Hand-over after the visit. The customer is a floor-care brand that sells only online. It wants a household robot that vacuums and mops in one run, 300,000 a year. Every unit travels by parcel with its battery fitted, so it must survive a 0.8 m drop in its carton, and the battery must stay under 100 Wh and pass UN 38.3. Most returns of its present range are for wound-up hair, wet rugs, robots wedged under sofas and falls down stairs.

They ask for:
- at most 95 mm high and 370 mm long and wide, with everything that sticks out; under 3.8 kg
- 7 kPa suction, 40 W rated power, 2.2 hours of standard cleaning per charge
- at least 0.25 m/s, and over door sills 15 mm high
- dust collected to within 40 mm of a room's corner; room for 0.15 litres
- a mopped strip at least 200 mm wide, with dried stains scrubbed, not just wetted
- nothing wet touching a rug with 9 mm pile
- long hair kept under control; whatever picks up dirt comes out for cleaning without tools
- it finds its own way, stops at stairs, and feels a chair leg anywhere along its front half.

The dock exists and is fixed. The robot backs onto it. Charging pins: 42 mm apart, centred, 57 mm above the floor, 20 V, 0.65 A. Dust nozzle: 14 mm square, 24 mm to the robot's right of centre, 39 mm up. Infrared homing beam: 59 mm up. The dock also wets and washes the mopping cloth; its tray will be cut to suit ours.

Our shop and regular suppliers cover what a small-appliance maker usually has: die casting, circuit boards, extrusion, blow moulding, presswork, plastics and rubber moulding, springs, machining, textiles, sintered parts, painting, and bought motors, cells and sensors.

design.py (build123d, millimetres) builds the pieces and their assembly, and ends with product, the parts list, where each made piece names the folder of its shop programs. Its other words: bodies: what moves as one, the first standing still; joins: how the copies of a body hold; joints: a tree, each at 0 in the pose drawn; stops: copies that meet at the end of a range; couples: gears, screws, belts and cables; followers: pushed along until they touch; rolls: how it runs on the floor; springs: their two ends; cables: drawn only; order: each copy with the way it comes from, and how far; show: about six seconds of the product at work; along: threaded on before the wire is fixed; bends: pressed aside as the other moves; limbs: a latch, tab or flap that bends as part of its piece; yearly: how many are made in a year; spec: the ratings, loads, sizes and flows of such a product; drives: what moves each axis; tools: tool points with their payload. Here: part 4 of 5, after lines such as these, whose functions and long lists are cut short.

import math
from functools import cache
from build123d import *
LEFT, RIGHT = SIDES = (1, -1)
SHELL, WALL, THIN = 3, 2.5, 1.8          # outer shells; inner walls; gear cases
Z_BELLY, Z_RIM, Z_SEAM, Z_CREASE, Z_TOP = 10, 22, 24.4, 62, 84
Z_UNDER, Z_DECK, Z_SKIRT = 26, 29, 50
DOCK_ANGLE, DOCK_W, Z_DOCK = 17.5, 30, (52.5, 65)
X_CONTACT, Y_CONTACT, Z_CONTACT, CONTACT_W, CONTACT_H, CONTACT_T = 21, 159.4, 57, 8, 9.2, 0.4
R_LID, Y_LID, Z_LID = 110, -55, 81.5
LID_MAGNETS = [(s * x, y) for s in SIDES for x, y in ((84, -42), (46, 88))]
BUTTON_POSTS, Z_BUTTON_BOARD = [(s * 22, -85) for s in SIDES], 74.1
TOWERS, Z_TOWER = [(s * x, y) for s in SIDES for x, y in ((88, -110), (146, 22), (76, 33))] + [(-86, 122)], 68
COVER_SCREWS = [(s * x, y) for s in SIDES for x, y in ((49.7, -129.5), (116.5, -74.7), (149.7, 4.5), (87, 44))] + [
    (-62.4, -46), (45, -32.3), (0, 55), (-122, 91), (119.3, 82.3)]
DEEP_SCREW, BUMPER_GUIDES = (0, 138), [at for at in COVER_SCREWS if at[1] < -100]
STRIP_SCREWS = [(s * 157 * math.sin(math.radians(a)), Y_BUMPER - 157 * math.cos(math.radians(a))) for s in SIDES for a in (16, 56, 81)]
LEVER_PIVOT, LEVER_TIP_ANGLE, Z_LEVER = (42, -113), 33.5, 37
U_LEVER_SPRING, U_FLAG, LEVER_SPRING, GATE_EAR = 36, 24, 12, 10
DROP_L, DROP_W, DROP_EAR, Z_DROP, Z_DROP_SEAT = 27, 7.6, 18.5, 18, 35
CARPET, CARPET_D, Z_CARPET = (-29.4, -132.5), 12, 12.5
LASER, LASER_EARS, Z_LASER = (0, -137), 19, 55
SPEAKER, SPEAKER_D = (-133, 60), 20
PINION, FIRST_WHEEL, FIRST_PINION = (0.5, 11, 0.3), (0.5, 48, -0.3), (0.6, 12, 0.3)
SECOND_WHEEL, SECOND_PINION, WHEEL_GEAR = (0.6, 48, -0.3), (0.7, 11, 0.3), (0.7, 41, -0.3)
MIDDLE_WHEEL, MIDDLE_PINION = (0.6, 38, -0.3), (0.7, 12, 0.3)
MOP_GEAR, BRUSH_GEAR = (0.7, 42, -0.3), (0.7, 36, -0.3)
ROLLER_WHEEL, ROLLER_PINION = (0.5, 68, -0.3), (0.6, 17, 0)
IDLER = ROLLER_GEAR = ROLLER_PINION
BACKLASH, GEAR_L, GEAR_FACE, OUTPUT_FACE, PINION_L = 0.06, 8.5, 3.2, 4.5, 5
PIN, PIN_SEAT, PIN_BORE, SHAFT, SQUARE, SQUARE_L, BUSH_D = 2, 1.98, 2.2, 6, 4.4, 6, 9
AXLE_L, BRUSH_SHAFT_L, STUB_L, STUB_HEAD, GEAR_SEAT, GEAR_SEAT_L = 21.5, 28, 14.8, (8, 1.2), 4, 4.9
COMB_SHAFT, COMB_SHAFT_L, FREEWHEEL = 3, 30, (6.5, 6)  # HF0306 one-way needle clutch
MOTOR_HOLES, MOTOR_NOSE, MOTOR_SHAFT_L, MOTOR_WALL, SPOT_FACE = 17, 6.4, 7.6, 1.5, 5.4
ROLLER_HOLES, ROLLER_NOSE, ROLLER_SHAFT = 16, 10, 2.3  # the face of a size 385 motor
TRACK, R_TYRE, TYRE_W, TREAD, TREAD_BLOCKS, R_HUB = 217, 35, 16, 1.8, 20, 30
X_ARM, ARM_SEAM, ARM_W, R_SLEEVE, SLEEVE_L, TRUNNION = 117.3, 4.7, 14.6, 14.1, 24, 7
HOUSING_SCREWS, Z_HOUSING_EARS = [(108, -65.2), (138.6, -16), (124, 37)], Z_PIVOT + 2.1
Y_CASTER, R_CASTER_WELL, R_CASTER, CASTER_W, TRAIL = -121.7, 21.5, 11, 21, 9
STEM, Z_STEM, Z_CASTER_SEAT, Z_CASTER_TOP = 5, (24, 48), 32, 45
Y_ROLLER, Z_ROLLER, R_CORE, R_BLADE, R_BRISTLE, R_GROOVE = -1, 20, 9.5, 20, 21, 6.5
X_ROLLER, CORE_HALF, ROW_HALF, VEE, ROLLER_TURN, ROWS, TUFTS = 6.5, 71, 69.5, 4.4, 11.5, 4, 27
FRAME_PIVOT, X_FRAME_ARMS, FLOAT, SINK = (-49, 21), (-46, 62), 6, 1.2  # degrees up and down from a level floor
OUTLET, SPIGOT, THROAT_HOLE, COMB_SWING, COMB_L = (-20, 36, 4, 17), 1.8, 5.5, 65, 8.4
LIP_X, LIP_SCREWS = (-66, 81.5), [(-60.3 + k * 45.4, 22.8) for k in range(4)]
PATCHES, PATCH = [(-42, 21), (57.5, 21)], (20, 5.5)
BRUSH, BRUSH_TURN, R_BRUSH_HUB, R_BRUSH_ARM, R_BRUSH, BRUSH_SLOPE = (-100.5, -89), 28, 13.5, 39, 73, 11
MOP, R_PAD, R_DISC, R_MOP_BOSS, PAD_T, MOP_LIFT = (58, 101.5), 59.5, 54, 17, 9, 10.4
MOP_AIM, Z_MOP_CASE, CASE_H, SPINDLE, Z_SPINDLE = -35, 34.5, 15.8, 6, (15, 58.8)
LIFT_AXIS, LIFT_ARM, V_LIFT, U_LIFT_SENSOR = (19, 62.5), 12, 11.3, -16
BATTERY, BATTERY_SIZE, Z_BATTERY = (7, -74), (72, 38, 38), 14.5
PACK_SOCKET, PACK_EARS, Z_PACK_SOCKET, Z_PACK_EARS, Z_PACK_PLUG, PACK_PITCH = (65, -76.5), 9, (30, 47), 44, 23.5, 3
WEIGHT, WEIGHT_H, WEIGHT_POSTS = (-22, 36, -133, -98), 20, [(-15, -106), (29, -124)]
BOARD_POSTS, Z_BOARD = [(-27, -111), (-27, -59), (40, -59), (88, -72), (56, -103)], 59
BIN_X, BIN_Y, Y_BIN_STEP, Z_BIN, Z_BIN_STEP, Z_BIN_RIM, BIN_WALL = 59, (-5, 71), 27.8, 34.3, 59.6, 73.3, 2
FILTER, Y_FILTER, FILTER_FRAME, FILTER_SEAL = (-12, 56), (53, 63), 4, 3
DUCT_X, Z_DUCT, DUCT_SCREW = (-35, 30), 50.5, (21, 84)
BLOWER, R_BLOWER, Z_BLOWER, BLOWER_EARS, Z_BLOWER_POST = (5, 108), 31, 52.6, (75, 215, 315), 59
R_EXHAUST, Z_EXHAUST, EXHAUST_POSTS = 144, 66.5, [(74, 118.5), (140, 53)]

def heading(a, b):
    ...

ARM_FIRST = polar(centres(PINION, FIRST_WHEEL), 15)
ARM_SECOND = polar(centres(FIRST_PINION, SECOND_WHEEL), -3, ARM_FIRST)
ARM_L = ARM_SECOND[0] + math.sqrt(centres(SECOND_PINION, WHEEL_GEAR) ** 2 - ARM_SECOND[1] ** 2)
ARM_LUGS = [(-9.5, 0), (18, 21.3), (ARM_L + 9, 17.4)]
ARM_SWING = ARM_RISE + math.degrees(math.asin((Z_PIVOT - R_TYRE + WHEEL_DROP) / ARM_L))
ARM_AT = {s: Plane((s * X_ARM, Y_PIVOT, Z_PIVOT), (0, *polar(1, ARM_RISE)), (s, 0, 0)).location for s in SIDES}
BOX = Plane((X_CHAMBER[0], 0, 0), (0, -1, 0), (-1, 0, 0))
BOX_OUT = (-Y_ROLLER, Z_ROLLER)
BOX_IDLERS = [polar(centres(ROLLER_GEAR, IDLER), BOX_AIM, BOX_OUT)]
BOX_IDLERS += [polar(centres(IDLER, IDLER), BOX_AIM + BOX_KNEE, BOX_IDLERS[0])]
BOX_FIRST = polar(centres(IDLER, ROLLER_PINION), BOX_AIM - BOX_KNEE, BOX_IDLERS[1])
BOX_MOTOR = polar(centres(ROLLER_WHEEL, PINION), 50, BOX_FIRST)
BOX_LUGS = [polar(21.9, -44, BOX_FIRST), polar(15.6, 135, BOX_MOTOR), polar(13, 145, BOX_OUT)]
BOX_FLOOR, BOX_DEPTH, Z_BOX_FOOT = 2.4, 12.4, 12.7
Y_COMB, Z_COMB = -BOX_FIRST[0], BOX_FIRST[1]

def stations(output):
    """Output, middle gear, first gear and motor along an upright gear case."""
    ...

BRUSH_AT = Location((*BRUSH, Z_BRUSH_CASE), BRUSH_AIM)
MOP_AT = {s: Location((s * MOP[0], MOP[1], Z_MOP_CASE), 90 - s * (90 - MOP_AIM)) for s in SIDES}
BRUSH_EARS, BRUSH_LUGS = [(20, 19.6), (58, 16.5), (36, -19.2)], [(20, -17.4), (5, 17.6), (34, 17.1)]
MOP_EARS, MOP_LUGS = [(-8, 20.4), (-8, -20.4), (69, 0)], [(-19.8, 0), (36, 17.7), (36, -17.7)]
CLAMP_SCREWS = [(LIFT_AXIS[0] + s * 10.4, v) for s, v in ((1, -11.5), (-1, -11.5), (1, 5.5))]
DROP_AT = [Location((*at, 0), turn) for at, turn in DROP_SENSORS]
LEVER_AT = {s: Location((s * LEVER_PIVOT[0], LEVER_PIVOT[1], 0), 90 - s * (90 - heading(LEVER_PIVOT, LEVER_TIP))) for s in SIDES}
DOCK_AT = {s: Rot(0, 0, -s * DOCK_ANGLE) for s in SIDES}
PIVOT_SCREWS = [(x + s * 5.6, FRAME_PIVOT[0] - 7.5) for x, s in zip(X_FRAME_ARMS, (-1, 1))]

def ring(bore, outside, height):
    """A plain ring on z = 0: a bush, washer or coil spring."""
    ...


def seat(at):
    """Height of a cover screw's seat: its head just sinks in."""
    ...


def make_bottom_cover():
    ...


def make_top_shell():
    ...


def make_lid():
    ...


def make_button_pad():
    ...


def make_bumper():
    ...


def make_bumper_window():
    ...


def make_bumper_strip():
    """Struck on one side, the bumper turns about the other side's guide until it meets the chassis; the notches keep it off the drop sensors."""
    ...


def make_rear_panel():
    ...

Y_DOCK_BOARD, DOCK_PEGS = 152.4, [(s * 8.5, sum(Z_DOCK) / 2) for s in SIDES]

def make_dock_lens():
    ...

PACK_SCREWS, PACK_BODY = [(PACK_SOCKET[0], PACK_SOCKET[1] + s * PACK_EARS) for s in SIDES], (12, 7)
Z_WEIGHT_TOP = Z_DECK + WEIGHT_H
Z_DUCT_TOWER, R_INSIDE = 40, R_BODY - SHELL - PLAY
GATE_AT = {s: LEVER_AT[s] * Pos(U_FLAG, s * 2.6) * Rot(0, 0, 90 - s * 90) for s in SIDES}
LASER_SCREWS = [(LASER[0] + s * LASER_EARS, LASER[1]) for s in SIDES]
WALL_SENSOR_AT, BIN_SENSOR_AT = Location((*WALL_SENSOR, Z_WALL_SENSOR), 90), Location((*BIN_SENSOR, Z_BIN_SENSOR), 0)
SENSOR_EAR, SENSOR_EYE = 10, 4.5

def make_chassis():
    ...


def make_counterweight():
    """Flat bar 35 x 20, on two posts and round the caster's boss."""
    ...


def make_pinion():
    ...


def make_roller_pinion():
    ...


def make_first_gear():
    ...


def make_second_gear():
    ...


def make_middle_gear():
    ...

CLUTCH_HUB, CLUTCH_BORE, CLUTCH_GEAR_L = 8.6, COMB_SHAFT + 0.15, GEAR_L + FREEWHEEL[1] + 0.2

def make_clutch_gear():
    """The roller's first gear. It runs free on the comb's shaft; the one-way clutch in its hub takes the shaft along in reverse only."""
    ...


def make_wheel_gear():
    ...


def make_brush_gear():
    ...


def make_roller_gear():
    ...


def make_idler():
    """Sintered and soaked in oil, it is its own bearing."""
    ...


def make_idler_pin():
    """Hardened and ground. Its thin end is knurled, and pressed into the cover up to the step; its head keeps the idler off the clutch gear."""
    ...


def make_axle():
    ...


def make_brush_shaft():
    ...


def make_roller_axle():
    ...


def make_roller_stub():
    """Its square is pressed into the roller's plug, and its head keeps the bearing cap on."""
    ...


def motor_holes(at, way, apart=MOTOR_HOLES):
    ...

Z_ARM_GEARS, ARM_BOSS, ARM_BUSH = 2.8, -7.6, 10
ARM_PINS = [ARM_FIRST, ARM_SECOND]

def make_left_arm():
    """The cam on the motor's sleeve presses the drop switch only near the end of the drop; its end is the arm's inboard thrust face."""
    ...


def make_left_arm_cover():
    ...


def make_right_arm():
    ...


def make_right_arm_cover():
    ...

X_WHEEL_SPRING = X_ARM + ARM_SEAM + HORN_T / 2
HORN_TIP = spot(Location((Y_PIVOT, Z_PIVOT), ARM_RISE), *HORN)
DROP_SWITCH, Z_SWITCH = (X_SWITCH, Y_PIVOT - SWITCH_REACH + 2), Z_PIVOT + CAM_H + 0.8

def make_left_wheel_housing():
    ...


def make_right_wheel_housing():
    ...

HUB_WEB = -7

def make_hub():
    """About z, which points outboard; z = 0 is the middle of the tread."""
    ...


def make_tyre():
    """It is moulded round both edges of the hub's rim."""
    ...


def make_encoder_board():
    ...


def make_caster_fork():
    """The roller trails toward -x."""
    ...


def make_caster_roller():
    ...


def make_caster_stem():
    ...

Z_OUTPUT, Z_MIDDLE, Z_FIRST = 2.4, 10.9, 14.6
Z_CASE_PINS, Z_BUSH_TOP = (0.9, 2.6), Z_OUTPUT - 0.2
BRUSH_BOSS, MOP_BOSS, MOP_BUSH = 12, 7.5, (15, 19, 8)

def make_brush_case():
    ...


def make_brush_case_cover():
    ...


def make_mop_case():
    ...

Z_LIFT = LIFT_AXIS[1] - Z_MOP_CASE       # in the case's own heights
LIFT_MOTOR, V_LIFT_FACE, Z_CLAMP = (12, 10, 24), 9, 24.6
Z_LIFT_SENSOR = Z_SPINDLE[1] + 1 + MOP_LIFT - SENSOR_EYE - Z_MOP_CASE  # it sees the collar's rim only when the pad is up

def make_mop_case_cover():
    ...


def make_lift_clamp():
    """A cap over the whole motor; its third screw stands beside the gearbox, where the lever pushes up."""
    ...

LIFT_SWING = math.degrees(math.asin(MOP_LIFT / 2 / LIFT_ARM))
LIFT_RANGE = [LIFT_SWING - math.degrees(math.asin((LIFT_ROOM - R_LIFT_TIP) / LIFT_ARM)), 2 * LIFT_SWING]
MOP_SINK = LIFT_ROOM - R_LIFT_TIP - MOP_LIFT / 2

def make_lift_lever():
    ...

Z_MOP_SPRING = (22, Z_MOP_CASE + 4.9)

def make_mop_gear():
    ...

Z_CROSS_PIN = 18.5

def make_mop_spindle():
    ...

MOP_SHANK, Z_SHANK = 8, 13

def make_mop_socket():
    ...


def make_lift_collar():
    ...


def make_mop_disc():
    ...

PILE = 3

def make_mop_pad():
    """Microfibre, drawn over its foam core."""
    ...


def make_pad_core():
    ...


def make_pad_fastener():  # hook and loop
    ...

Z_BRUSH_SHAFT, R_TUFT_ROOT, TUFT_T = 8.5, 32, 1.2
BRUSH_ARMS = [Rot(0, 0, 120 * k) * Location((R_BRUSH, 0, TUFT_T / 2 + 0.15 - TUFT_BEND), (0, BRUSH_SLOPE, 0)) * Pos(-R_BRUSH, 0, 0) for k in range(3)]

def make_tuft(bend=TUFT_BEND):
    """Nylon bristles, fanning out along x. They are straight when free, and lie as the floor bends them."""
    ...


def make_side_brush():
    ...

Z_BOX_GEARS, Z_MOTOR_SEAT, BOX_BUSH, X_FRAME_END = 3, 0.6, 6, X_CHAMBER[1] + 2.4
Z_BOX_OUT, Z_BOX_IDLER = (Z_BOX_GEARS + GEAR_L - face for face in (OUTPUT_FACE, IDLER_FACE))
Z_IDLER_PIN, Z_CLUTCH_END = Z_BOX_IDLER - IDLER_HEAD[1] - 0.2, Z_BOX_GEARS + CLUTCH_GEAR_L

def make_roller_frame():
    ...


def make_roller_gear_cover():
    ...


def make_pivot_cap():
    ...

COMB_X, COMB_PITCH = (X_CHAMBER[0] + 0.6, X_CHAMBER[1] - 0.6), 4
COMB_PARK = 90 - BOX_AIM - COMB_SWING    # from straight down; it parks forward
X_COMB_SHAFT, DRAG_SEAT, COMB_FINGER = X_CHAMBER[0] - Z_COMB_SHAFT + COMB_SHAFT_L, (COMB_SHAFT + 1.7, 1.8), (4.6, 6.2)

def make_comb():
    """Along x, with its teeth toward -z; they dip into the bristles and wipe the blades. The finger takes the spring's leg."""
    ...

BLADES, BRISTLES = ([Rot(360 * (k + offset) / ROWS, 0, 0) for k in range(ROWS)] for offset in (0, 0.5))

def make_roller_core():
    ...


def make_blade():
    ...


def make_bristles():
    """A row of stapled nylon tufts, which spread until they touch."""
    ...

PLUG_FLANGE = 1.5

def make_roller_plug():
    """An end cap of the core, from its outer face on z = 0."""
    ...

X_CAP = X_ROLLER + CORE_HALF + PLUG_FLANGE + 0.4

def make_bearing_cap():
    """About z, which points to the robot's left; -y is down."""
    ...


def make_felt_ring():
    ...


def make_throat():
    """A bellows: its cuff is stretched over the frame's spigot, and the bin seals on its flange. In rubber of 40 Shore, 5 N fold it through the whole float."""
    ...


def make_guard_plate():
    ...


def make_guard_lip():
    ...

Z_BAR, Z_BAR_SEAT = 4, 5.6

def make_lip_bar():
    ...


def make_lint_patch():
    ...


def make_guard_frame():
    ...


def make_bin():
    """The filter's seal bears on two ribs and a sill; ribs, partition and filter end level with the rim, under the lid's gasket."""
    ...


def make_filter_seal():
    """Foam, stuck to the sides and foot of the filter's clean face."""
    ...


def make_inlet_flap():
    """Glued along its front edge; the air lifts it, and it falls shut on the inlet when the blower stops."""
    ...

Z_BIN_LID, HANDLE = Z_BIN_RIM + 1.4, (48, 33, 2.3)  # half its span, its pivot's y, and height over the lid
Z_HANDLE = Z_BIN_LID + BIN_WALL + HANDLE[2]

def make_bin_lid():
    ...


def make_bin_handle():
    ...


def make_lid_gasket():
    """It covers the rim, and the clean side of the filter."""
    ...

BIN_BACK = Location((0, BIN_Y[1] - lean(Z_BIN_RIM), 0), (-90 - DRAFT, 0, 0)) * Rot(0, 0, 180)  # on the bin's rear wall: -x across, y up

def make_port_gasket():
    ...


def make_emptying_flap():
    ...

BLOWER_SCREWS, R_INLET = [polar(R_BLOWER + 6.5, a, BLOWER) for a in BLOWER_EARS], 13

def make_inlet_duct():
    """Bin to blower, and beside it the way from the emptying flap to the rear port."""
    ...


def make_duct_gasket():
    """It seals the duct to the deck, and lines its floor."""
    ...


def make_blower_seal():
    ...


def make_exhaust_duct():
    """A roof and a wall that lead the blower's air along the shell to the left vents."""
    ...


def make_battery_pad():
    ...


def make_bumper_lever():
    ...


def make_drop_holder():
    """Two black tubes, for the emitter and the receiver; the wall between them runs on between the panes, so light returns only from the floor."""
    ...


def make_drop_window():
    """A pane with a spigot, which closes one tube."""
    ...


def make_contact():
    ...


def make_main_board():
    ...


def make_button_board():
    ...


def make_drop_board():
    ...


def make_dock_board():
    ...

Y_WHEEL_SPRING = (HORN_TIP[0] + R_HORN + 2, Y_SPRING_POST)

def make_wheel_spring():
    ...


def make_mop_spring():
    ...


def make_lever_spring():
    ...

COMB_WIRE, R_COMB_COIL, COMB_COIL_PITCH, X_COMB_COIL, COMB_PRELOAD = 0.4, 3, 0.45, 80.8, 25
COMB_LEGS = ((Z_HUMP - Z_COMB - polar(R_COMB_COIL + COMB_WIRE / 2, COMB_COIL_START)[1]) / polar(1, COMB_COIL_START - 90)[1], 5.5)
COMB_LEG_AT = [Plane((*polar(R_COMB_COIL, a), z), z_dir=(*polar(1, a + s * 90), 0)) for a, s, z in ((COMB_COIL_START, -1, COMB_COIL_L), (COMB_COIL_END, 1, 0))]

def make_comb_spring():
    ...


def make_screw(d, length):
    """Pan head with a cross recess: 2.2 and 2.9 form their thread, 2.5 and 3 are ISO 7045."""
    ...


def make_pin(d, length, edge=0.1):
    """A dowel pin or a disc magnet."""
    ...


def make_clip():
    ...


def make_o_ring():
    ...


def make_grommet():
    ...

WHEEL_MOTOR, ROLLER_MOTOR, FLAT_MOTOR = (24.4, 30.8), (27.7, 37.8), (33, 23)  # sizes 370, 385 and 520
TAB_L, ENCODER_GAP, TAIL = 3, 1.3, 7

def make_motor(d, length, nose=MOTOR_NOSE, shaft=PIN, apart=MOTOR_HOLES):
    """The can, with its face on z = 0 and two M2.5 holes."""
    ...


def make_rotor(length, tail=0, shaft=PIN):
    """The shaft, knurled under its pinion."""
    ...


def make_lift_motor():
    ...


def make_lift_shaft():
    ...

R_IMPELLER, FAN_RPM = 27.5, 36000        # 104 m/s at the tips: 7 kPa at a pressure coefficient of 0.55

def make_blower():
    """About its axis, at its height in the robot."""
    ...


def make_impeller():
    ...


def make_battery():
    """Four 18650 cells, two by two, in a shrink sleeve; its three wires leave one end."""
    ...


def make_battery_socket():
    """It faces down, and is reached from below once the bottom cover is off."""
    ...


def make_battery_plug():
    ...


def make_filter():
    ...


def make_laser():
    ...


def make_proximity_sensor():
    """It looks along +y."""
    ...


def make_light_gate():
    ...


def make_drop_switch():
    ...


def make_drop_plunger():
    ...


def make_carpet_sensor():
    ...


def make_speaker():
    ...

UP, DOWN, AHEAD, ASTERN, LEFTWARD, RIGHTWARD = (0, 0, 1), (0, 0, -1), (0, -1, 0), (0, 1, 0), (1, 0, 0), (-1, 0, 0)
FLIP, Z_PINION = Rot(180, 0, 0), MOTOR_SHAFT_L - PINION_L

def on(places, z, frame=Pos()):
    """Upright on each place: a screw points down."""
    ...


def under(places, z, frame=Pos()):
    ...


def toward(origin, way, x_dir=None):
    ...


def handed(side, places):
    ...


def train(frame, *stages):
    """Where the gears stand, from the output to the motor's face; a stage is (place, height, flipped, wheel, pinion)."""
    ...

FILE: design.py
def wheel_train(side):
    second, first = handed(side, [ARM_SECOND, ARM_FIRST])
    return train(ARM_AT[side], ((ARM_L, 0), Z_ARM_GEARS, 0, WHEEL_GEAR, None), (second, Z_ARM_GEARS + GEAR_L, 1, SECOND_WHEEL, SECOND_PINION),
                 (first, Z_ARM_GEARS, 0, FIRST_WHEEL, FIRST_PINION), ((0, 0), 0, 0, None, PINION))


def case_train(frame, output):
    out, middle, first, motor = stations(output)
    return train(frame, (out, Z_OUTPUT, 0, output, None), (middle, Z_MIDDLE, 1, MIDDLE_WHEEL, MIDDLE_PINION),
                 (first, Z_FIRST, 1, FIRST_WHEEL, FIRST_PINION), (motor, CASE_H + THIN, 1, None, PINION))


BOX_AT = BOX.location
CASES = [(MOP_AT[LEFT], MOP_GEAR, MOP_LUGS, MOP_EARS), (MOP_AT[RIGHT], MOP_GEAR, MOP_LUGS, MOP_EARS), (BRUSH_AT, BRUSH_GEAR, BRUSH_LUGS, BRUSH_EARS)]
# The six trains, and their motors: two wheels, two mops, side brush, roller
TRAINS = [wheel_train(s) for s in SIDES] + [case_train(at, gear) for at, gear, *_ in CASES] + [train(
    BOX_AT, (BOX_OUT, Z_BOX_OUT, 0, ROLLER_GEAR, None), *[(at, Z_BOX_IDLER, 0, IDLER, IDLER) for at in BOX_IDLERS],
    (BOX_FIRST, Z_BOX_GEARS, 0, ROLLER_WHEEL, ROLLER_PINION), (BOX_MOTOR, Z_MOTOR_SEAT, 0, None, PINION))]
MOTORS = [*ARM_AT.values(), *[at * Pos(*stations(gear)[3], CASE_H + THIN) * FLIP for at, gear, *_ in CASES],
          BOX_AT * Location((*BOX_MOTOR, Z_MOTOR_SEAT), heading(BOX_MOTOR, BOX_FIRST))]
WHEEL_AT = [at * Pos(ARM_L, 0, TRACK / 2 - X_ARM) for at in ARM_AT.values()]
Z_AXLE = Z_ARM_GEARS + OUTPUT_FACE - AXLE_L
ENCODER_AT = [at * Pos(0, 0, -WHEEL_MOTOR[1] - ENCODER_GAP) * FLIP for at in ARM_AT.values()]
SWITCH_AT = [Pos(s * DROP_SWITCH[0], DROP_SWITCH[1], Z_SWITCH) for s in SIDES]
PAD_AT = [at * Pos(0, 0, -Z_MOP_CASE) for at in MOP_AT.values()]
LIFT_MOTOR_AT = [at * toward((LIFT_AXIS[0], V_LIFT_FACE, Z_LIFT), ASTERN, RIGHTWARD) for at in MOP_AT.values()]
LIFT_SHAFT_AT = [at * Rot(0, 0, -LIFT_SWING) for at in LIFT_MOTOR_AT]
LIFT_LEVER_AT = [at * Pos(0, 0, V_LIFT - V_LIFT_FACE) for at in LIFT_SHAFT_AT]
LIFT_SENSOR_AT = [at * Location((U_LIFT_SENSOR, 0, Z_LIFT_SENSOR), -90) for at in MOP_AT.values()]
SENSOR_AT = [WALL_SENSOR_AT, BIN_SENSOR_AT, *LIFT_SENSOR_AT]

COMB_SPRING_AT = toward((X_COMB_COIL, Y_COMB, Z_COMB), LEFTWARD, ASTERN)
SIDE_BRUSH_AT = Location((*BRUSH, 0), BRUSH_TURN)
ROLLER_AT = Location((X_ROLLER, Y_ROLLER, Z_ROLLER), (ROLLER_TURN, 0, 0))
PLUG_AT = [ROLLER_AT * toward((s * (CORE_HALF + PLUG_FLANGE), 0, 0), (-s, 0, 0), ASTERN) for s in SIDES]
CAP_AT = toward((X_CAP, Y_ROLLER, Z_ROLLER), LEFTWARD, ASTERN)
CASTER_AXLE = (-TRAIL, Y_CASTER, R_CASTER)
Z_LEVER_SPRING, Z_LEVER_POST = Z_DECK + 4, Z_LEVER + WALL + 0.2
LEVER_SPRING_AT = [at * toward((U_LEVER_SPRING, s, Z_LEVER_SPRING), (0, s, 0)) for s, at in LEVER_AT.items()]
DOCK_BOARD_AT = [at * toward((0, Y_DOCK_BOARD, sum(Z_DOCK) / 2), ASTERN, RIGHTWARD) for at in DOCK_AT.values()]
Z_DROP_BOARD, Z_BOARD_TOP, Z_BUTTON_SEAT = Z_DROP_SEAT + 2.5, Z_BOARD + 1.6, Z_BUTTON_BOARD - 1.6


if __name__ == "__main__":
    small, short, screw, long = make_screw(2.2, 6.5), make_screw(2.9, 6.5), make_screw(2.9, 8), make_screw(2.9, 9.5)
    pinion, first_gear, second_gear, middle_gear, axle = make_pinion(), make_first_gear(), make_second_gear(), make_middle_gear(), make_axle()
    wheel_gear, tyre, encoder_board, blade, bristles, roller_plug = make_wheel_gear(), make_tyre(), make_encoder_board(), make_blade(), make_bristles(), make_roller_plug()
    mop_case, mop_cover, mop_gear, spindle, socket = make_mop_case(), make_mop_case_cover(), make_mop_gear(), make_mop_spindle(), make_mop_socket()
    mop_disc, mop_pad, pad_core, fastener, collar = make_mop_disc(), make_mop_pad(), make_pad_core(), make_pad_fastener(), make_lift_collar()
    lift_motor, lift_shaft, lift_lever, lift_clamp = make_lift_motor(), make_lift_shaft(), make_lift_lever(), make_lift_clamp()
    wheel_spring, mop_spring, lever_spring, lever, gate = make_wheel_spring(), make_mop_spring(), make_lever_spring(), make_bumper_lever(), make_light_gate()
    drop_holder, large_washer = make_drop_holder(), ring(3.2, 9, 0.8)
    drop_window, drop_board, dock_lens, dock_board, contact = make_drop_window(), make_drop_board(), make_dock_lens(), make_dock_board(), make_contact()
    idler, idler_pin, sleeve = make_idler(), make_idler_pin(), ring(3, 4, 6)
    switch, sensor, grommet, felt, patch, pivot_cap = make_drop_switch(), make_proximity_sensor(), make_grommet(), make_felt_ring(), make_lint_patch(), make_pivot_cap()
    long_bush, short_bush, mop_bush, washer, encoder_disc = ring(SHAFT + 0.04, BUSH_D, ARM_BUSH), ring(SHAFT + 0.04, BUSH_D, BOX_BUSH), ring(*MOP_BUSH), ring(3.2, 7, 0.5), ring(PIN - 0.04, 11, 2)
    assembly = Compound(children=[
        Pos() * make_chassis(),  # Chassis-1
        Pos() * make_bottom_cover(),  # Bottom cover-1
        *[at * screw for place in COVER_SCREWS for at in under([place], seat(place))],  # Cover screw
        Pos() * make_top_shell(),  # Top shell-1
        *[at * long for at in under(TOWERS, Z_TOWER - 2)],  # Tower screw
        Pos() * make_lid(),  # Lid-1
        *[at * make_pin(6, 1, 0.02) for z in (Z_LID - 1, Z_LID) for at in on(LID_MAGNETS, z)],  # Lid magnet
        Pos() * make_button_pad(),  # Button pad-1
        Pos(0, 0, Z_BUTTON_SEAT) * make_button_board(),  # Button board-1
        *[at * small for at in under(BUTTON_POSTS, Z_BUTTON_SEAT)],  # Button screw
        Pos() * make_rear_panel(),  # Rear panel-1
        *[at * dock_lens for at in DOCK_AT.values()],  # Dock lens
        *[at * dock_board for at in DOCK_BOARD_AT],  # Dock board
        *[toward((s * X_CONTACT, Y_CONTACT + CONTACT_T, Z_CONTACT), AHEAD, LEFTWARD) * contact for s in SIDES],  # Contact

        Pos() * make_bumper(),  # Bumper-1
        Pos() * make_bumper_window(),  # Bumper window-1
        Pos() * make_bumper_strip(),  # Bumper strip-1
        *[at * small for at in under(STRIP_SCREWS, Z_RIM + 1.9)],  # Strip screw
        *[at * lever for at in LEVER_AT.values()],  # Bumper lever
        *[at * lever_spring for at in LEVER_SPRING_AT],  # Lever spring
        *[at * Pos(0, 0, Z_LEVER_POST) * washer for at in LEVER_AT.values()],  # Lever washer
        *[at * Pos(0, 0, Z_LEVER_POST + 0.5) * short for at in LEVER_AT.values()],  # Lever screw
        *[at * Pos(0, 0, Z_DECK) * gate for at in GATE_AT.values()],  # Light gate
        *[at * Pos(0, GATE_EAR, Z_DECK + 1.5) * small for at in GATE_AT.values()],  # Gate screw

        *[at * drop_holder for at in DROP_AT],  # Drop holder
        *[at * Rot(0, 0, turn) * drop_window for at in DROP_AT for turn in (0, 180)],  # Drop window
        *[at * Pos(0, 0, Z_DROP_BOARD) * FLIP * drop_board for at in DROP_AT],  # Drop board
        *[at * Pos(DROP_EAR, 0, Z_DROP_BOARD) * make_screw(2.2, 9.5) for at in DROP_AT],  # Drop screw
        Pos(*CARPET, Z_CARPET) * make_carpet_sensor(),  # Carpet sensor-1
        Pos(*LASER, Z_LASER) * make_laser(),  # Laser-1
        *[at * small for at in on(LASER_SCREWS, Z_LASER + 1.5)],  # Laser screw
        *[at * sensor for at in SENSOR_AT],  # Proximity sensor
        *[at * Pos(SENSOR_EAR, 0, 1.5) * small for at in SENSOR_AT],  # Sensor screw
        Pos(*SPEAKER, Z_DECK) * make_speaker(),  # Speaker-1
        Pos(0, 0, Z_BOARD) * make_main_board(),  # Main board-1
        *[at * small for at in on(BOARD_POSTS, Z_BOARD_TOP)],  # Board screw
        Pos(*BATTERY, Z_BATTERY) * make_battery(),  # Battery-1
        Pos(*BATTERY, Z_BELLY + SHELL) * make_battery_pad(),  # Battery pad-1
        Pos(*PACK_SOCKET) * make_battery_socket(),  # Battery socket-1
        *[at * small for at in on(PACK_SCREWS, Z_PACK_EARS + 1.5)],  # Socket screw
        Pos(*PACK_SOCKET) * make_battery_plug(),  # Battery plug-1
        Pos(0, 0, Z_DECK) * make_counterweight(),  # Counterweight-1
        *[at * large_washer for at in on(WEIGHT_POSTS, Z_WEIGHT_TOP)],  # Weight washer
        *[at * screw for at in on(WEIGHT_POSTS, Z_WEIGHT_TOP + 0.8)],  # Weight screw

        *[at * make_motor(*WHEEL_MOTOR) for at in MOTORS[:2]],  # Wheel motor
        *[gears[3] * make_rotor(WHEEL_MOTOR[1], TAIL) for gears in TRAINS[:2]],  # Wheel rotor
        *[at * make_motor(*FLAT_MOTOR) for at in MOTORS[2:5]],  # Flat motor
        *[gears[3] * make_rotor(FLAT_MOTOR[1]) for gears in TRAINS[2:5]],  # Flat rotor
        MOTORS[5] * make_motor(*ROLLER_MOTOR, ROLLER_NOSE, ROLLER_SHAFT, ROLLER_HOLES),  # Roller motor-1
        TRAINS[5][-1] * make_rotor(ROLLER_MOTOR[1], shaft=ROLLER_SHAFT),  # Roller rotor-1
        *[at * make_screw(2.5, 4) for motor, apart in zip(MOTORS, [MOTOR_HOLES] * 5 + [ROLLER_HOLES]) for at in on(motor_holes((0, 0), 0, apart), MOTOR_WALL, motor)],  # Motor screw
        *[gears[-1] * Pos(0, 0, Z_PINION) * pinion for gears in TRAINS[:5]],  # Pinion
        TRAINS[5][-1] * Pos(0, 0, Z_PINION) * make_roller_pinion(),  # Roller pinion-1
        *[gears[2] * first_gear for gears in TRAINS[:5]],  # First gear
        *[gears[1] * second_gear for gears in TRAINS[:2]],  # Second gear
        *[gears[1] * middle_gear for gears in TRAINS[2:5]],  # Middle gear
        *[at * long_bush for at in [*[arm * Pos(ARM_L, 0, ARM_BOSS) for arm in ARM_AT.values()], BRUSH_AT * Pos(0, 0, Z_BUSH_TOP - ARM_BUSH)]],  # Long bush
        *[at * Pos(ARM_L, 0, Z_AXLE) * axle for at in ARM_AT.values()],  # Axle

        ARM_AT[LEFT] * make_left_arm(),  # Left arm-1
        ARM_AT[RIGHT] * make_right_arm(),  # Right arm-1
        ARM_AT[LEFT] * make_left_arm_cover(),  # Left arm cover-1
        ARM_AT[RIGHT] * make_right_arm_cover(),  # Right arm cover-1
        *[at * make_pin(PIN, 12) for s in SIDES for at in on(handed(s, ARM_PINS), 0.9, ARM_AT[s])],  # Arm pin
        *[at * small for s in SIDES for at in on(handed(s, ARM_LUGS), ARM_SEAM + 2, ARM_AT[s])],  # Arm screw
        *[gears[0] * wheel_gear for gears in TRAINS[:2]],  # Wheel gear
        *[at * make_hub() for at in WHEEL_AT],  # Hub
        *[at * tyre for at in WHEEL_AT],  # Tyre
        *[at * Pos(0, 0, HUB_WEB) * FLIP * make_screw(2.5, 6) for at in WHEEL_AT],  # Hub screw
        *[at * encoder_board for at in ENCODER_AT],  # Encoder board
        *[gears[3] * Pos(0, 0, -WHEEL_MOTOR[1] - TAIL) * encoder_disc for gears in TRAINS[:2]],  # Encoder disc
        Pos() * make_left_wheel_housing(),  # Left wheel housing-1
        Pos() * make_right_wheel_housing(),  # Right wheel housing-1
        *[at * screw for s in SIDES for at in on([(s * x, y) for x, y in HOUSING_SCREWS], Z_HOUSING_EARS)],  # Housing screw
        *[toward((s * X_WHEEL_SPRING, Y_WHEEL_SPRING[0], HORN_TIP[1]), ASTERN) * wheel_spring for s in SIDES],  # Wheel spring
        *[at * switch for at in SWITCH_AT],  # Drop switch
        *[at * make_drop_plunger() for at in SWITCH_AT],  # Drop plunger

        Pos(0, Y_CASTER) * make_caster_fork(),  # Caster fork-1
        toward(CASTER_AXLE, ASTERN) * make_caster_roller(),  # Caster roller-1
        toward(CASTER_AXLE, ASTERN) * Pos(0, 0, -13) * make_pin(3, 26),  # Caster pin-1
        Pos(0, Y_CASTER, Z_STEM[0]) * make_caster_stem(),  # Caster stem-1
        Pos(0, Y_CASTER, Z_CASTER_TOP + 0.15) * make_clip(),  # Caster clip-1

        *[at * make_pin(PIN, 14) for case, gear, *_ in CASES for place, z in zip(stations(gear)[1:], Z_CASE_PINS) for at in on([place], z, case)],  # Case pin
        *[at * small for case, _, lugs, _ in CASES for at in on(lugs, CASE_H + THIN, case)],  # Case screw
        *[at * screw for case, _, _, ears in CASES for at in on(ears, 2, case)],  # Ear screw
        BRUSH_AT * make_brush_case(),  # Brush case-1
        BRUSH_AT * make_brush_case_cover(),  # Brush case cover-1
        TRAINS[4][0] * make_brush_gear(),  # Brush gear-1
        SIDE_BRUSH_AT * Pos(0, 0, Z_BRUSH_SHAFT) * make_brush_shaft(),  # Brush shaft-1
        SIDE_BRUSH_AT * make_side_brush(),  # Side brush-1
        *[SIDE_BRUSH_AT * at * make_tuft() for at in BRUSH_ARMS],  # Tuft
        SIDE_BRUSH_AT * Pos(0, 0, Z_BRUSH_SHAFT - 2) * make_pin(6, 2, 0.03),  # Brush magnet-1
        *[at * felt for at in (SIDE_BRUSH_AT * Pos(0, 0, Z_BRUSH_SHAFT + SQUARE_L), BOX_AT * Pos(*BOX_OUT, -3.1))],  # Felt ring

        *[at * mop_case for at in MOP_AT.values()],  # Mop case
        *[at * mop_cover for at in MOP_AT.values()],  # Mop case cover
        *[at * Pos(0, 0, Z_BUSH_TOP - MOP_BUSH[2]) * mop_bush for at in MOP_AT.values()],  # Mop bush
        *[at * mop_gear for at in MOP_AT.values()],  # Mop gear
        *[at * Pos(0, 0, Z_SPINDLE[0]) * spindle for at in PAD_AT],  # Mop spindle
        *[at * Pos(0, 0, Z_MOP_SPRING[0]) * mop_spring for at in PAD_AT],  # Mop spring
        *[at * socket for at in PAD_AT],  # Mop socket
        *[at * toward((0, -5, Z_CROSS_PIN), ASTERN) * make_pin(PIN, 10) for at in PAD_AT],  # Cross pin
        *[at * Pos(0, 0, Z_SHANK) * make_pin(6, 2, 0.03) for at in PAD_AT],  # Mop magnet
        *[at * Pos(0, 0, Z_SPINDLE[1]) * collar for at in PAD_AT],  # Lift collar
        *[at * Pos(0, 0, Z_SPINDLE[1] + 2) * make_screw(3, 6) for at in PAD_AT],  # Collar screw
        *[at * mop_disc for at in PAD_AT],  # Mop disc
        *[at * Pos(0, 0, Z_SHANK - 8) * make_pin(5, 8, 0.05) for at in PAD_AT],  # Disc insert
        *[at * mop_pad for at in PAD_AT],  # Mop pad
        *[at * Pos(0, 0, PILE) * pad_core for at in PAD_AT],  # Pad core
        *[at * Pos(0, 0, PAD_T - 1) * fastener for at in PAD_AT],  # Pad fastener
        *[at * lift_motor for at in LIFT_MOTOR_AT],  # Lift motor
        *[at * lift_shaft for at in LIFT_SHAFT_AT],  # Lift shaft
        *[at * lift_lever for at in LIFT_LEVER_AT],  # Lift lever
        *[at * Pos(LIFT_ARM, 0, 3 - 14) * make_pin(3, 14) for at in LIFT_LEVER_AT],  # Lift pin
        *[at * lift_clamp for at in MOP_AT.values()],  # Lift clamp
        *[at * small for case in MOP_AT.values() for at in on(CLAMP_SCREWS, Z_CLAMP + 2, case)],  # Clamp screw

        Pos() * make_roller_frame(),  # Roller frame-1
        *[toward((x - s * 2, *FRAME_PIVOT), (s, 0, 0)) * make_pin(3, 8) for x, s in zip(X_FRAME_ARMS, (-1, 1))],  # Pivot pin
        *[at * pivot_cap for at in on(PIVOT_SCREWS, FRAME_PIVOT[1] - 1.6)],  # Pivot cap
        *[at * screw for at in under(PIVOT_SCREWS, FRAME_PIVOT[1] - 3.6)],  # Pivot screw
        BOX_AT * make_roller_gear_cover(),  # Roller gear cover-1
        *[at * small for at in on(BOX_LUGS, BOX_DEPTH + THIN, BOX_AT)],  # Gear cover screw
        PLUG_AT[1] * Pos(0, 0, SQUARE_L) * FLIP * make_roller_axle(),  # Roller axle-1
        TRAINS[5][0] * make_roller_gear(),  # Roller gear-1
        *[at * idler for at in TRAINS[5][1:3]],  # Idler
        *[at * idler_pin for at in on(BOX_IDLERS, Z_IDLER_PIN, BOX_AT)],  # Idler pin
        TRAINS[5][3] * make_clutch_gear(),  # Clutch gear-1
        TRAINS[5][3] * Pos(0, 0, CLUTCH_GEAR_L - FREEWHEEL[1]) * ring(COMB_SHAFT + 0.02, *FREEWHEEL),  # One-way clutch-1
        toward((COMB_X[0] + DRAG_SEAT[1] - 0.5, Y_COMB, Z_COMB), LEFTWARD) * make_o_ring(),  # Drag ring-1
        Location((0, Y_COMB, Z_COMB), (COMB_PARK, 0, 0)) * make_comb(),  # Comb-1
        toward((X_COMB_SHAFT, Y_COMB, Z_COMB), RIGHTWARD) * make_pin(COMB_SHAFT, COMB_SHAFT_L),  # Comb shaft-1
        COMB_SPRING_AT * make_comb_spring(),  # Comb spring-1
        toward((COMB_X[1] - 7, Y_COMB, Z_COMB), LEFTWARD) * make_pin(PIN, 10),  # Comb pin-1
        *[at * short_bush for at in (BOX_AT * Pos(*BOX_OUT, 0.9), CAP_AT)],  # Short bush
        ROLLER_AT * make_roller_core(),  # Roller core-1
        *[ROLLER_AT * at * blade for at in BLADES],  # Blade
        *[ROLLER_AT * at * bristles for at in BRISTLES],  # Bristle row
        *[at * roller_plug for at in PLUG_AT],  # Roller plug
        PLUG_AT[0] * Pos(0, 0, SQUARE_L) * FLIP * make_roller_stub(),  # Roller stub-1
        CAP_AT * make_bearing_cap(),  # Bearing cap-1
        Pos() * make_throat(),  # Throat-1
        Pos() * make_guard_plate(),  # Guard plate-1
        Pos() * make_guard_lip(),  # Guard lip-1
        Pos() * make_lip_bar(),  # Lip bar-1
        *[at * small for at in under(LIP_SCREWS, Z_BAR_SEAT)],  # Lip screw
        *[at * patch for at in on(PATCHES, Z_BAR - 0.3)],  # Lint patch
        Pos() * make_guard_frame(),  # Guard frame-1

        Pos() * make_bin(),  # Bin-1
        Pos() * make_filter(),  # Filter-1
        toward((0, Y_FILTER[1] + FILTER_SEAL, Z_BIN + BIN_WALL), AHEAD, LEFTWARD) * make_filter_seal(),  # Filter seal-1
        Pos(0, 0, Z_BIN_STEP + BIN_WALL) * make_inlet_flap(),  # Inlet flap-1
        Pos(0, 0, Z_BIN_RIM) * make_lid_gasket(),  # Lid gasket-1
        Pos() * make_bin_lid(),  # Bin lid-1
        Pos() * make_bin_handle(),  # Bin handle-1
        *[toward((s * (HANDLE[0] + 4.3), HANDLE[1], Z_HANDLE), (-s, 0, 0)) * make_pin(PIN, 8) for s in SIDES],  # Handle pin
        BIN_BACK * make_port_gasket(),  # Port gasket-1
        BIN_BACK * make_emptying_flap(),  # Emptying flap-1
        Pos(0, 0, Z_DECK) * make_duct_gasket(),  # Duct gasket-1
        Pos() * make_inlet_duct(),  # Inlet duct-1
        *[at * long for at in under([DEEP_SCREW, DUCT_SCREW], Z_DUCT_TOWER - 2)],  # Duct screw
        Pos(*BLOWER, Z_DUCT) * make_blower_seal(),  # Blower seal-1
        Pos(*BLOWER) * make_blower(),  # Blower-1
        Pos(*BLOWER) * make_impeller(),  # Impeller-1
        *[at * grommet for at in on(BLOWER_SCREWS, Z_BLOWER_POST)],  # Grommet
        *[at * sleeve for at in on(BLOWER_SCREWS, Z_BLOWER_POST)],  # Spacer
        *[at * large_washer for at in on(BLOWER_SCREWS, Z_BLOWER_POST + 6)],  # Blower washer
        *[at * make_screw(2.9, 13) for at in on(BLOWER_SCREWS, Z_BLOWER_POST + 6.8)],  # Blower screw
        Pos() * make_exhaust_duct(),  # Exhaust duct-1
        *[at * screw for at in on(EXHAUST_POSTS, Z_EXHAUST + 2)],  # Exhaust screw
    ])


# ---------------------------------------------------------------- product
DARK, BLACK, BLUE, NATURAL = "#3c3b45 plastic", "#1d1d22 plastic", "#4a6f9f plastic", "white plastic"
POM, STEEL, CELLS = "acetal (POM)", "cold-heading steel C10C", "lithium-ion battery of four 18650 cells, 14.4 V 3500 mAh 10 A, with protection, thermistor and lead"
MADE = {
    ("PC-ABS", DARK): ["Chassis", "Bottom cover", "Top shell", "Lid", "Rear panel", "Bumper", "Bumper strip", "Left arm", "Right arm", "Left arm cover", "Right arm cover",
                       "Guard frame", "Guard plate", "Lip bar", "Mop disc"],
    ("PC-ABS", BLACK): ["Left wheel housing", "Right wheel housing", "Roller frame", "Roller gear cover"],
    ("PA6-GF30", BLACK): ["Brush case", "Brush case cover", "Mop case", "Mop case cover", "Lift clamp", "Lift lever"],
    ("ABS", DARK): ["Button pad", "Bin lid", "Bin handle"],
    ("ABS", BLACK): ["Inlet duct", "Exhaust duct", "Drop holder"],
    ("ABS", BLUE): ["Roller core"],
    ("PC", "clear"): ["Drop window", "Bin"],
    ("PC", "#101014 plastic"): ["Bumper window", "Dock lens"],
    ("PA6", BLACK): ["Caster fork", "Caster roller"],
    (POM, NATURAL): ["First gear", "Second gear", "Middle gear", "Wheel gear", "Brush gear", "Mop gear", "Clutch gear", "Lift collar", "Bumper lever", "Pivot cap"],
    (POM, BLACK): ["Hub", "Mop socket", "Comb", "Roller plug", "Bearing cap"],
    ("TPU", "#2f2f37 plastic"): ["Tyre"],
    ("TPU", BLUE): ["Side brush", "Blade"],
    ("rubber EPDM", "black rubber"): ["Throat", "Guard lip", "Emptying flap", "Inlet flap"],
    ("foam", "black foam"): ["Lid gasket", "Filter seal", "Port gasket", "Duct gasket", "Blower seal", "Battery pad", "Pad core"],
    ("felt", "#55555b felt"): ["Felt ring", "Lint patch"],
    ("fabric", "#5f7797 fabric"): ["Mop pad"],
    ("fabric", "black fabric"): ["Pad fastener"],
    ("brass C360", "brass"): ["Pinion", "Roller pinion"],
    ("sintered steel", "steel"): ["Idler", "Roller gear"],
    ("mild steel S235", "zinc steel"): ["Counterweight"],
    (STEEL, "steel"): ["Idler pin"],
    (STEEL, "nickel steel"): ["Axle", "Brush shaft", "Roller axle", "Roller stub", "Caster stem"],
    ("stainless steel 303", "stainless steel"): ["Mop spindle"],
    ("spring steel", "steel"): ["Wheel spring", "Mop spring", "Lever spring", "Comb spring"],
    ("phosphor bronze", "gold"): ["Contact"],
    ("FR4", "green plastic"): ["Main board", "Button board", "Dock board", "Encoder board"],
    ("FR4", "white plastic"): ["Drop board"],
}
STANDARD = {
    "TAPPING 2.9x8": ["Cover screw", "Housing screw", "Ear screw", "Pivot screw", "Exhaust screw", "Weight screw"],
    "TAPPING 2.9x9.5": ["Tower screw", "Duct screw"],
    "TAPPING 2.9x6.5": ["Lever screw"], "TAPPING 2.2x9.5": ["Drop screw"],
    "TAPPING 2.9x13": ["Blower screw"],
    "TAPPING 2.2x6.5": ["Button screw", "Strip screw", "Gate screw", "Board screw", "Laser screw", "Sensor screw", "Arm screw", "Case screw", "Clamp screw",
                        "Gear cover screw", "Lip screw", "Socket screw"],
    # The metric screws have a locking patch
    "ISO7045 M2.5x4": ["Motor screw"], "ISO7045 M2.5x6": ["Hub screw"], "ISO7045 M3x6": ["Collar screw"],
    "ISO2338 2x12": ["Arm pin"], "ISO2338 2x14": ["Case pin"], "ISO2338 3x26": ["Caster pin"],
    "ISO7089 M3": ["Lever washer"], "DIN6799 4": ["Caster clip"], "ORING 3x1": ["Drag ring"], "MAGNET 6x1": ["Lid magnet"], "MAGNET 6x2": ["Mop magnet", "Brush magnet"],
}
MOTOR_370, MOTOR_385, MOTOR_520 = "DC motor 370 14.4 V 4 W 6000 rpm", "DC motor 385 14.4 V 12 W 10000 rpm", "DC motor 520 14.4 V 4 W 9000 rpm"
GEARMOTOR, FAN = "N20 gear motor 12 V 0.7 W 298:1", f"brushless fan motor in its scroll, 14.4 V 35 W {FAN_RPM} rpm, with driver and speed output"
SWITCH = "subminiature microswitch 30 V 0.1 A"

UNITS = {  # catalogue name, material, finish, grams
    "Wheel motor": (MOTOR_370, "steel", "zinc steel", 51), "Wheel rotor": (MOTOR_370, "steel", "steel"),
    "Roller motor": (MOTOR_385, "steel", "zinc steel", 80), "Roller rotor": (MOTOR_385, "steel", "steel"),
    "Flat motor": (MOTOR_520, "steel", "zinc steel", 65), "Flat rotor": (MOTOR_520, "steel", "steel"),
    "Lift motor": (GEARMOTOR, "steel", "zinc steel", 9), "Lift shaft": (GEARMOTOR, "steel", "steel"),
    "Blower": (FAN, "PC", BLACK, 140), "Impeller": (FAN, "PC", BLACK, 15),
    "Battery": (CELLS, "PVC", "#2d62b8 plastic", 220),
    "Battery socket": ("3-pole panel socket with screw ears, 3 mm pitch, 8.5 A", "PA6", BLACK, 2), "Battery plug": ("3-pole latching plug, 3 mm pitch, 8.5 A", "PA6", BLACK, 1),
    "Filter": ("pleated PET filter element 68 x 37 x 10", "PET", "white plastic", 14),
    "Laser": ("point laser range module 3.3 V class 1", "PC", BLACK, 8),
    "Proximity sensor": ("infrared proximity sensor module 3.3 V", "PC", BLACK, 1.5),
    "Light gate": ("slotted photo interrupter module 3.3 V", "PC", BLACK, 1),
    "Drop switch": (SWITCH, "PA6", BLACK, 0.8), "Drop plunger": (SWITCH, "PA6", NATURAL),
    "Carpet sensor": ("ultrasonic floor sensor 300 kHz 3.3 V", "aluminium", "aluminium", 3),
    "Speaker": ("speaker 20 mm 8 ohm 1 W", "steel", BLACK, 3),
    "Encoder disc": ("plastic-bonded ferrite magnet disc 11 x 2, 8 poles", "ferrite", BLACK, 0.9),
    "Long bush": ("sintered bronze bush 6 x 9 x 10", "sintered bronze", "bronze", 2.4),
    "Short bush": ("sintered bronze bush 6 x 9 x 6", "sintered bronze", "bronze", 1.4),
    "Mop bush": ("sintered bronze bush 15 x 19 x 8", "sintered bronze", "bronze", 5.7),
    "Grommet": ("rubber grommet 4 x 6 x 2", "rubber", "black rubber", 0.2), "Spacer": ("steel spacer sleeve 3 x 4 x 6", "steel", "zinc steel"),
    "Blower washer": ("large washer ISO 7093 M3", "steel", "zinc steel"),
    "One-way clutch": ("drawn-cup one-way needle clutch HF0306, 3 x 6.5 x 6, knurled cup", "steel", "steel", 1),
    "Comb shaft": ("hardened and ground dowel pin ISO 8734 3 x 30", "steel", "steel"), "Weight washer": ("large washer ISO 7093 M3", "steel", "zinc steel"),
    "Tuft": ("nylon bristle tuft 41 mm", "nylon bristles", "#8d8a8c plastic", 0.2),
    "Bristle row": ("nylon brush bristles, 27 stapled tufts", "nylon bristles", "#141416 plastic", 1.5),
}
UNITS |= {name: (f"nickel-plated steel pin {size}, knurled at one end", "steel", "steel") for name, size in (
    ("Lift pin", "3 x 14"), ("Disc insert", "5 x 8"), ("Handle pin", "2 x 8"), ("Comb pin", "2 x 10"), ("Cross pin", "2 x 10"), ("Pivot pin", "3 x 8"))}
pieces = {name: {"folder": name.lower().replace(" ", "_"), "material": material, "finish": finish} for (material, finish), names in MADE.items() for name in names}
pieces |= {name: {"bought": size, **({"finish": "blackened steel"} if "screw" in name else {})} for size, names in STANDARD.items() for name in names}
pieces |= {name: dict(zip(("bought", "material", "finish", "grams"), unit)) for name, unit in UNITS.items()}
for name, apart in (("Wheel motor", MOTOR_HOLES), ("Flat motor", MOTOR_HOLES), ("Roller motor", ROLLER_HOLES)):
    pieces[name]["threads"] = [{"male": False, "d": 2.5, "pitch": 0.45, "from": [*at, 0], "to": [*at, -3]} for at in motor_holes((0, 0), 0, apart)]
for name in ("Tuft", "Bristle row"):
    pieces[name]["flexible"] = True
pieces["Contact"]["set"] = True


def lot(name, count, k=1):
    """The kth set of so many copies."""
    return [f"{name}-{n}" for n in range(count * (k - 1) + 1, count * k + 1)]


def each(k, *names):
    return [f"{name}-{k}" for name in names]


def point(place, *local):
    return [round(v, 3) for v in (place * Pos(*local or (0, 0, 0))).position]


def way(place, local=UP):
    return [round(b - a, 5) for a, b in zip(place.position, (place * Pos(*local)).position)]


def back(direction):
    return [-v for v in direction]


def hinge(name, base, at, axis, **words):
    """A joint, and the body that it moves, share their name."""
    return {"name": name, "type": "hinge", "on": base, "moves": name, "at": list(at), "axis": list(axis), **words}


def slide(name, base, at, axis, travel, start=0, **words):
    return hinge(name, base, at, axis, range=[start, travel], **words) | {"type": "slide"}


def put(names, source=None, travel=15, **words):
    return {"put": [names] if isinstance(names, str) else names, **({"from": list(source), "travel": travel} if source else {}), **words}


def group(name, *steps):
    return {"group": name, "steps": list(steps)}


bodies, joins, joints, stops, couples, followers, springs, drives, groups = {"frame": ["Chassis-1"]}, [], [], [], [], [], [], [], []


def join(kind, base, *others):
    joins.extend([other, base, kind] for other in others)


def geared(k, name, base, axis, output, stages, motor, rotor, rated, peak, rpm):
    """The bodies, hinges and meshes of train k; a stage is (body, copy, ratio to the one before), the last the motor's pinion."""
    joints.append(hinge(name, base, point(TRAINS[k - 1][0]), axis))
    before = name, output
    for at, (part, copy, ratio) in zip(TRAINS[k - 1][1:], stages):
        body = f"{name} {part}"
        bodies[body] = [copy]
        joints.append(hinge(body, base, point(at), axis))
        couples.append({"follows": body, "drive": before[0], "ratio": -ratio, "between": [copy, before[1]]})
        before = body, copy
    bodies[f"{name} rotor"].append(rotor)
    join("press", rotor, stages[-1][1])
    drives.append({"joint": name, "by": [motor, rotor], "rated": rated, "peak": peak, "speed": 6 * rpm})


def ratio(wheel, pinion):
    return wheel[1] / pinion[1]


def upright_drive(k, name, output, gear, case, cover, rated, peak, rpm):
    """Mop and side brush drives; it gives the steps that close the case."""
    motor, rotor, middle, first = f"Flat motor-{k}", f"Flat rotor-{k}", f"Middle gear-{k}", f"First gear-{k + 2}"
    geared(k + 2, name, "frame", UP, output, [("middle gear", middle, ratio(gear, MIDDLE_PINION)), ("first gear", first, ratio(MIDDLE_WHEEL, FIRST_PINION)),
                                              ("rotor", f"Pinion-{k + 2}", ratio(FIRST_WHEEL, PINION))], motor, rotor, rated, peak, rpm)
    join("press", case, *lot("Case pin", 2, k))  # a light push; the cover holds each pin's other end
    groups.append(group(f"{name} motor", put(cover), put([motor, rotor], UP), put(lot("Motor screw", 2, k + 2), DOWN), put(f"Pinion-{k + 2}", DOWN)))
    return [put(lot("Case pin", 2, k), UP, 20), put(middle, UP, 20), put(first, UP, 20), put(f"@{name} motor", UP, 20), put(lot("Case screw", 3, k), UP)]


for k, (s, side) in enumerate(zip(SIDES, ("left", "right")), 1):
    # wheel module
    arm, cover, housing = each(1, *(f"{side.title()} {part}" for part in ("arm", "arm cover", "wheel housing")))
    out, inward, wheel = (s, 0, 0), (-s, 0, 0), f"{side} wheel"
    bodies[f"{side} arm"] = [arm, cover, *each(k, "Wheel motor", "Long bush", "Encoder board"), *lot("Motor screw", 2, k), *lot("Arm pin", 2, k), *lot("Arm screw", 3, k)]
    bodies[wheel] = each(k, "Axle", "Wheel gear", "Hub", "Tyre", "Hub screw")
    joints.append(hinge(f"{side} arm", "frame", point(ARM_AT[s]), RIGHTWARD, range=[0, ARM_SWING], lifted=True))
    stops += [{"joint": f"{side} arm", "at": at, "between": [cover, housing]} for at in (0, ARM_SWING)]
    geared(k, wheel, f"{side} arm", LEFTWARD, f"Wheel gear-{k}", [("second gear", f"Second gear-{k}", ratio(WHEEL_GEAR, SECOND_PINION)), (
        "first gear", f"First gear-{k}", ratio(SECOND_WHEEL, FIRST_PINION)), ("rotor", f"Pinion-{k}", ratio(FIRST_WHEEL, PINION))], *each(k, "Wheel motor", "Wheel rotor"), 0.2, 0.5, 82)
    bodies[f"{wheel} rotor"].append(f"Encoder disc-{k}")
    springs.append({"copy": f"Wheel spring-{k}", **{end: [body, [s * X_WHEEL_SPRING, y, HORN_TIP[1]]] for end, body, y in zip(("from", "to"), (f"{side} arm", "frame"), Y_WHEEL_SPRING)}})
    bodies[f"{side} drop switch"] = [f"Drop plunger-{k}"]
    joints.append(slide(f"{side} drop switch", "frame", point(SWITCH_AT[k - 1]), UP, 1))
    followers.append({"joint": f"{side} drop switch", "between": [f"Drop plunger-{k}", arm], "toward": -1})
    join("press", arm, f"Long bush-{k}", *lot("Arm pin", 2, k))  # a light push; the cover holds each pin's other end
    join("press", *each(k, "Axle", "Wheel gear"))
    join("press", *each(k, "Wheel rotor", "Encoder disc"))
    join("press", housing, f"Drop switch-{k}")
    join("solder", *each(k, "Wheel motor", "Encoder board"))
    join("overmould", *each(k, "Hub", "Tyre"))
    groups += [group(f"{side} axle", put(f"Axle-{k}"), put(f"Wheel gear-{k}", out)), group(wheel, put(f"Hub-{k}"), put(f"Tyre-{k}", inward, 20)),
               group(f"{side} housing", put(housing), put(each(k, "Drop switch", "Drop plunger"), DOWN, 30)),
               group(f"{side} module", put(arm), put(f"Long bush-{k}", inward), put(lot("Arm pin", 2, k), out), put(each(k, "Wheel motor", "Wheel rotor"), inward, 35),
                     put(lot("Motor screw", 2, k), out), put(f"Pinion-{k}", out), put(f"Encoder board-{k}", inward), put(f"Encoder disc-{k}", inward), put(f"First gear-{k}", out),
                     put(f"@{side} axle", out, 30), put(f"Second gear-{k}", out), put(cover, out), put(lot("Arm screw", 3, k), out), put(f"@{wheel}", inward, 25), put(f"Hub screw-{k}", inward))]

    # mop drive
    mop, case, lever_axis = f"{side} mop", f"Mop case-{k}", way(MOP_AT[s], ASTERN)
    closing = upright_drive(k, mop, f"Mop gear-{k}", MOP_GEAR, case, f"Mop case cover-{k}", 0.1, 0.3, 180)
    groups[-1]["steps"] += [put(each(k, "Lift motor", "Lift shaft"), UP), put(f"Lift lever-{k}", lever_axis), put(f"Lift pin-{k}", lever_axis, 20), put(f"Lift clamp-{k}", UP),
                            put(lot("Clamp screw", len(CLAMP_SCREWS), k), UP)]
    bodies[mop] = [f"Mop gear-{k}"]
    bodies[f"{mop} lift"] = each(k, "Mop spindle", "Mop socket", "Cross pin", "Mop magnet", "Lift collar", "Collar screw", "Mop disc", "Disc insert", "Mop pad", "Pad core", "Pad fastener")
    bodies[f"{mop} lever"] = each(k, "Lift shaft", "Lift lever", "Lift pin")
    joints += [slide(f"{mop} lift", mop, point(MOP_AT[s]), UP, MOP_LIFT, -MOP_SINK, lifted=True),
               hinge(f"{mop} lever", "frame", point(LIFT_LEVER_AT[k - 1]), lever_axis, range=LIFT_RANGE, lifted=True)]
    stops += [{"joint": f"{mop} lever", "at": at, "between": each(k, "Lift lever", "Mop case cover")} for at in LIFT_RANGE]
    followers.append({"joint": f"{mop} lift", "between": each(k, "Lift collar", "Lift pin"), "toward": -1})
    drives.append({"joint": f"{mop} lever", "by": each(k, "Lift motor", "Lift shaft"), "rated": 0.1, "peak": 0.2, "speed": 60})
    springs.append({"copy": f"Mop spring-{k}", **{end: [body, point(PAD_AT[k - 1], 0, 0, z)] for end, body, z in zip(("from", "to"), (f"{mop} lift", mop), Z_MOP_SPRING)}})
    for kind, *pair in (("press", "Mop case", "Mop bush"), ("press", "Mop spindle", "Cross pin"), ("press", "Mop socket", "Cross pin"), ("glue", "Mop spindle", "Mop magnet"), ("press", "Mop disc", "Disc insert"),
                        ("magnet", "Mop magnet", "Disc insert"), ("glue", "Mop disc", "Pad fastener"), ("sew", "Pad fastener", "Mop pad"), ("glue", "Mop pad", "Pad core"),
                        ("press", "Lift shaft", "Lift lever"), ("press", "Lift lever", "Lift pin")):
        join(kind, *each(k, *pair))
    groups += [group(f"{side} spindle", put(f"Mop spindle-{k}"), put(f"Mop socket-{k}", DOWN), put(f"Cross pin-{k}", lever_axis), put(f"Mop magnet-{k}", DOWN), put(f"Mop spring-{k}", UP, 40)),
               group(f"{mop} drive", put(case), put(f"Mop bush-{k}", UP, 25), put(f"Mop gear-{k}", UP, 30), *closing, put(f"@{side} spindle", DOWN, 35), put(f"Lift collar-{k}", UP),
                     put(f"Collar screw-{k}", UP), put(f"Proximity sensor-{k + 2}", UP), put(f"Sensor screw-{k + 2}", UP)),
               group(f"{side} cloth", put(f"Mop pad-{k}"), put(f"Pad core-{k}", UP), put(f"Pad fastener-{k}", UP)),
               group(f"{side} pad", put(f"Mop disc-{k}"), put(f"Disc insert-{k}", UP, 20), put(f"@{side} cloth", DOWN))]

    # bumper lever
    lever = f"{side} bumper lever"
    bodies[lever] = [f"Bumper lever-{k}"]
    joints.append(hinge(lever, "frame", point(LEVER_AT[s]), (0, 0, s), range=[0, 7.5]))
    followers.append({"joint": lever, "between": [f"Bumper lever-{k}", "Bumper-1"], "toward": -1})
    springs.append({"copy": f"Lever spring-{k}", "from": [lever, point(LEVER_SPRING_AT[k - 1])], "to": ["frame", point(LEVER_SPRING_AT[k - 1], 0, 0, LEVER_SPRING)]})
    join("glue", "Rear panel-1", f"Dock lens-{k}")
    join("glue", *each(k, "Dock lens", "Dock board"))
    join("stake", "Rear panel-1", f"Contact-{k}")  # its tabs are folded over

# side brush
closing = upright_drive(3, "side brush", "Brush gear-1", BRUSH_GEAR, "Brush case-1", "Brush case cover-1", 0.04, 0.2, 160)
bodies["side brush"] = [*each(1, "Brush shaft", "Brush gear", "Side brush", "Brush magnet", "Felt ring"), *lot("Tuft", 3)]
join("press", "Brush case-1", "Long bush-3")
join("press", "Brush shaft-1", "Brush gear-1")
join("magnet", "Brush shaft-1", "Brush magnet-1")
join("glue", "Side brush-1", "Brush magnet-1")
join("overmould", "Side brush-1", *lot("Tuft", 3))
groups += [group("brush shaft", put("Brush shaft-1"), put("Brush gear-1", UP)),
           group("side drive", put("Brush case-1"), put("Long bush-3", UP, 25), put("@brush shaft", UP, 40), *closing),
           group("side brush", put("Side brush-1"), *[put(f"Tuft-{n}", way(SIDE_BRUSH_AT * at, LEFTWARD)) for n, at in enumerate(BRUSH_ARMS, 1)], put("Brush magnet-1", DOWN))]

# roller module
bodies["roller frame"] = [*each(1, "Roller frame", "Roller gear cover", "Roller motor", "Bearing cap", "Guard plate", "Guard lip", "Lip bar"), *lot("Motor screw", 2, 6),
                          *lot("Gear cover screw", 3), *lot("Idler pin", 2), *lot("Pivot pin", 2), *lot("Short bush", 2), *lot("Lip screw", 4), *lot("Lint patch", 2)]
bodies["roller"] = ["Roller axle-1", "Roller gear-1", "Felt ring-2", "Roller core-1", "Roller stub-1", *lot("Roller plug", 2), *lot("Blade", ROWS), *lot("Bristle row", ROWS)]
bodies["comb"] = each(1, "Comb", "Comb shaft", "Comb pin", "Drag ring")
joints.append(hinge("roller frame", "frame", (0, *FRAME_PIVOT), LEFTWARD, range=[-SINK, FLOAT], lifted=True))  # its weight keeps the roller on the floor
geared(6, "roller", "roller frame", LEFTWARD, "Roller gear-1", [
    ("lower idler", "Idler-1", ratio(ROLLER_GEAR, IDLER)), ("upper idler", "Idler-2", 1), ("clutch gear", "Clutch gear-1", ratio(IDLER, ROLLER_PINION)),
    ("rotor", "Roller pinion-1", ratio(ROLLER_WHEEL, PINION))], "Roller motor-1", "Roller rotor-1", 0.05, 0.1, 1400)
bodies["roller clutch gear"].append("One-way clutch-1")
joints.append(hinge("comb", "roller frame", (0, Y_COMB, Z_COMB), LEFTWARD, range=[0, COMB_SWING]))
springs.append({"copy": "Comb spring-1", **{end: [body, point(COMB_SPRING_AT * at.location, 0, 0, long)] for end, body, at, long in zip(("from", "to"), ("roller frame", "comb"), COMB_LEG_AT, COMB_LEGS)}})
stops += [{"joint": "comb", "at": at, "between": ["Comb-1", "Roller frame-1"]} for at in (0, COMB_SWING)]
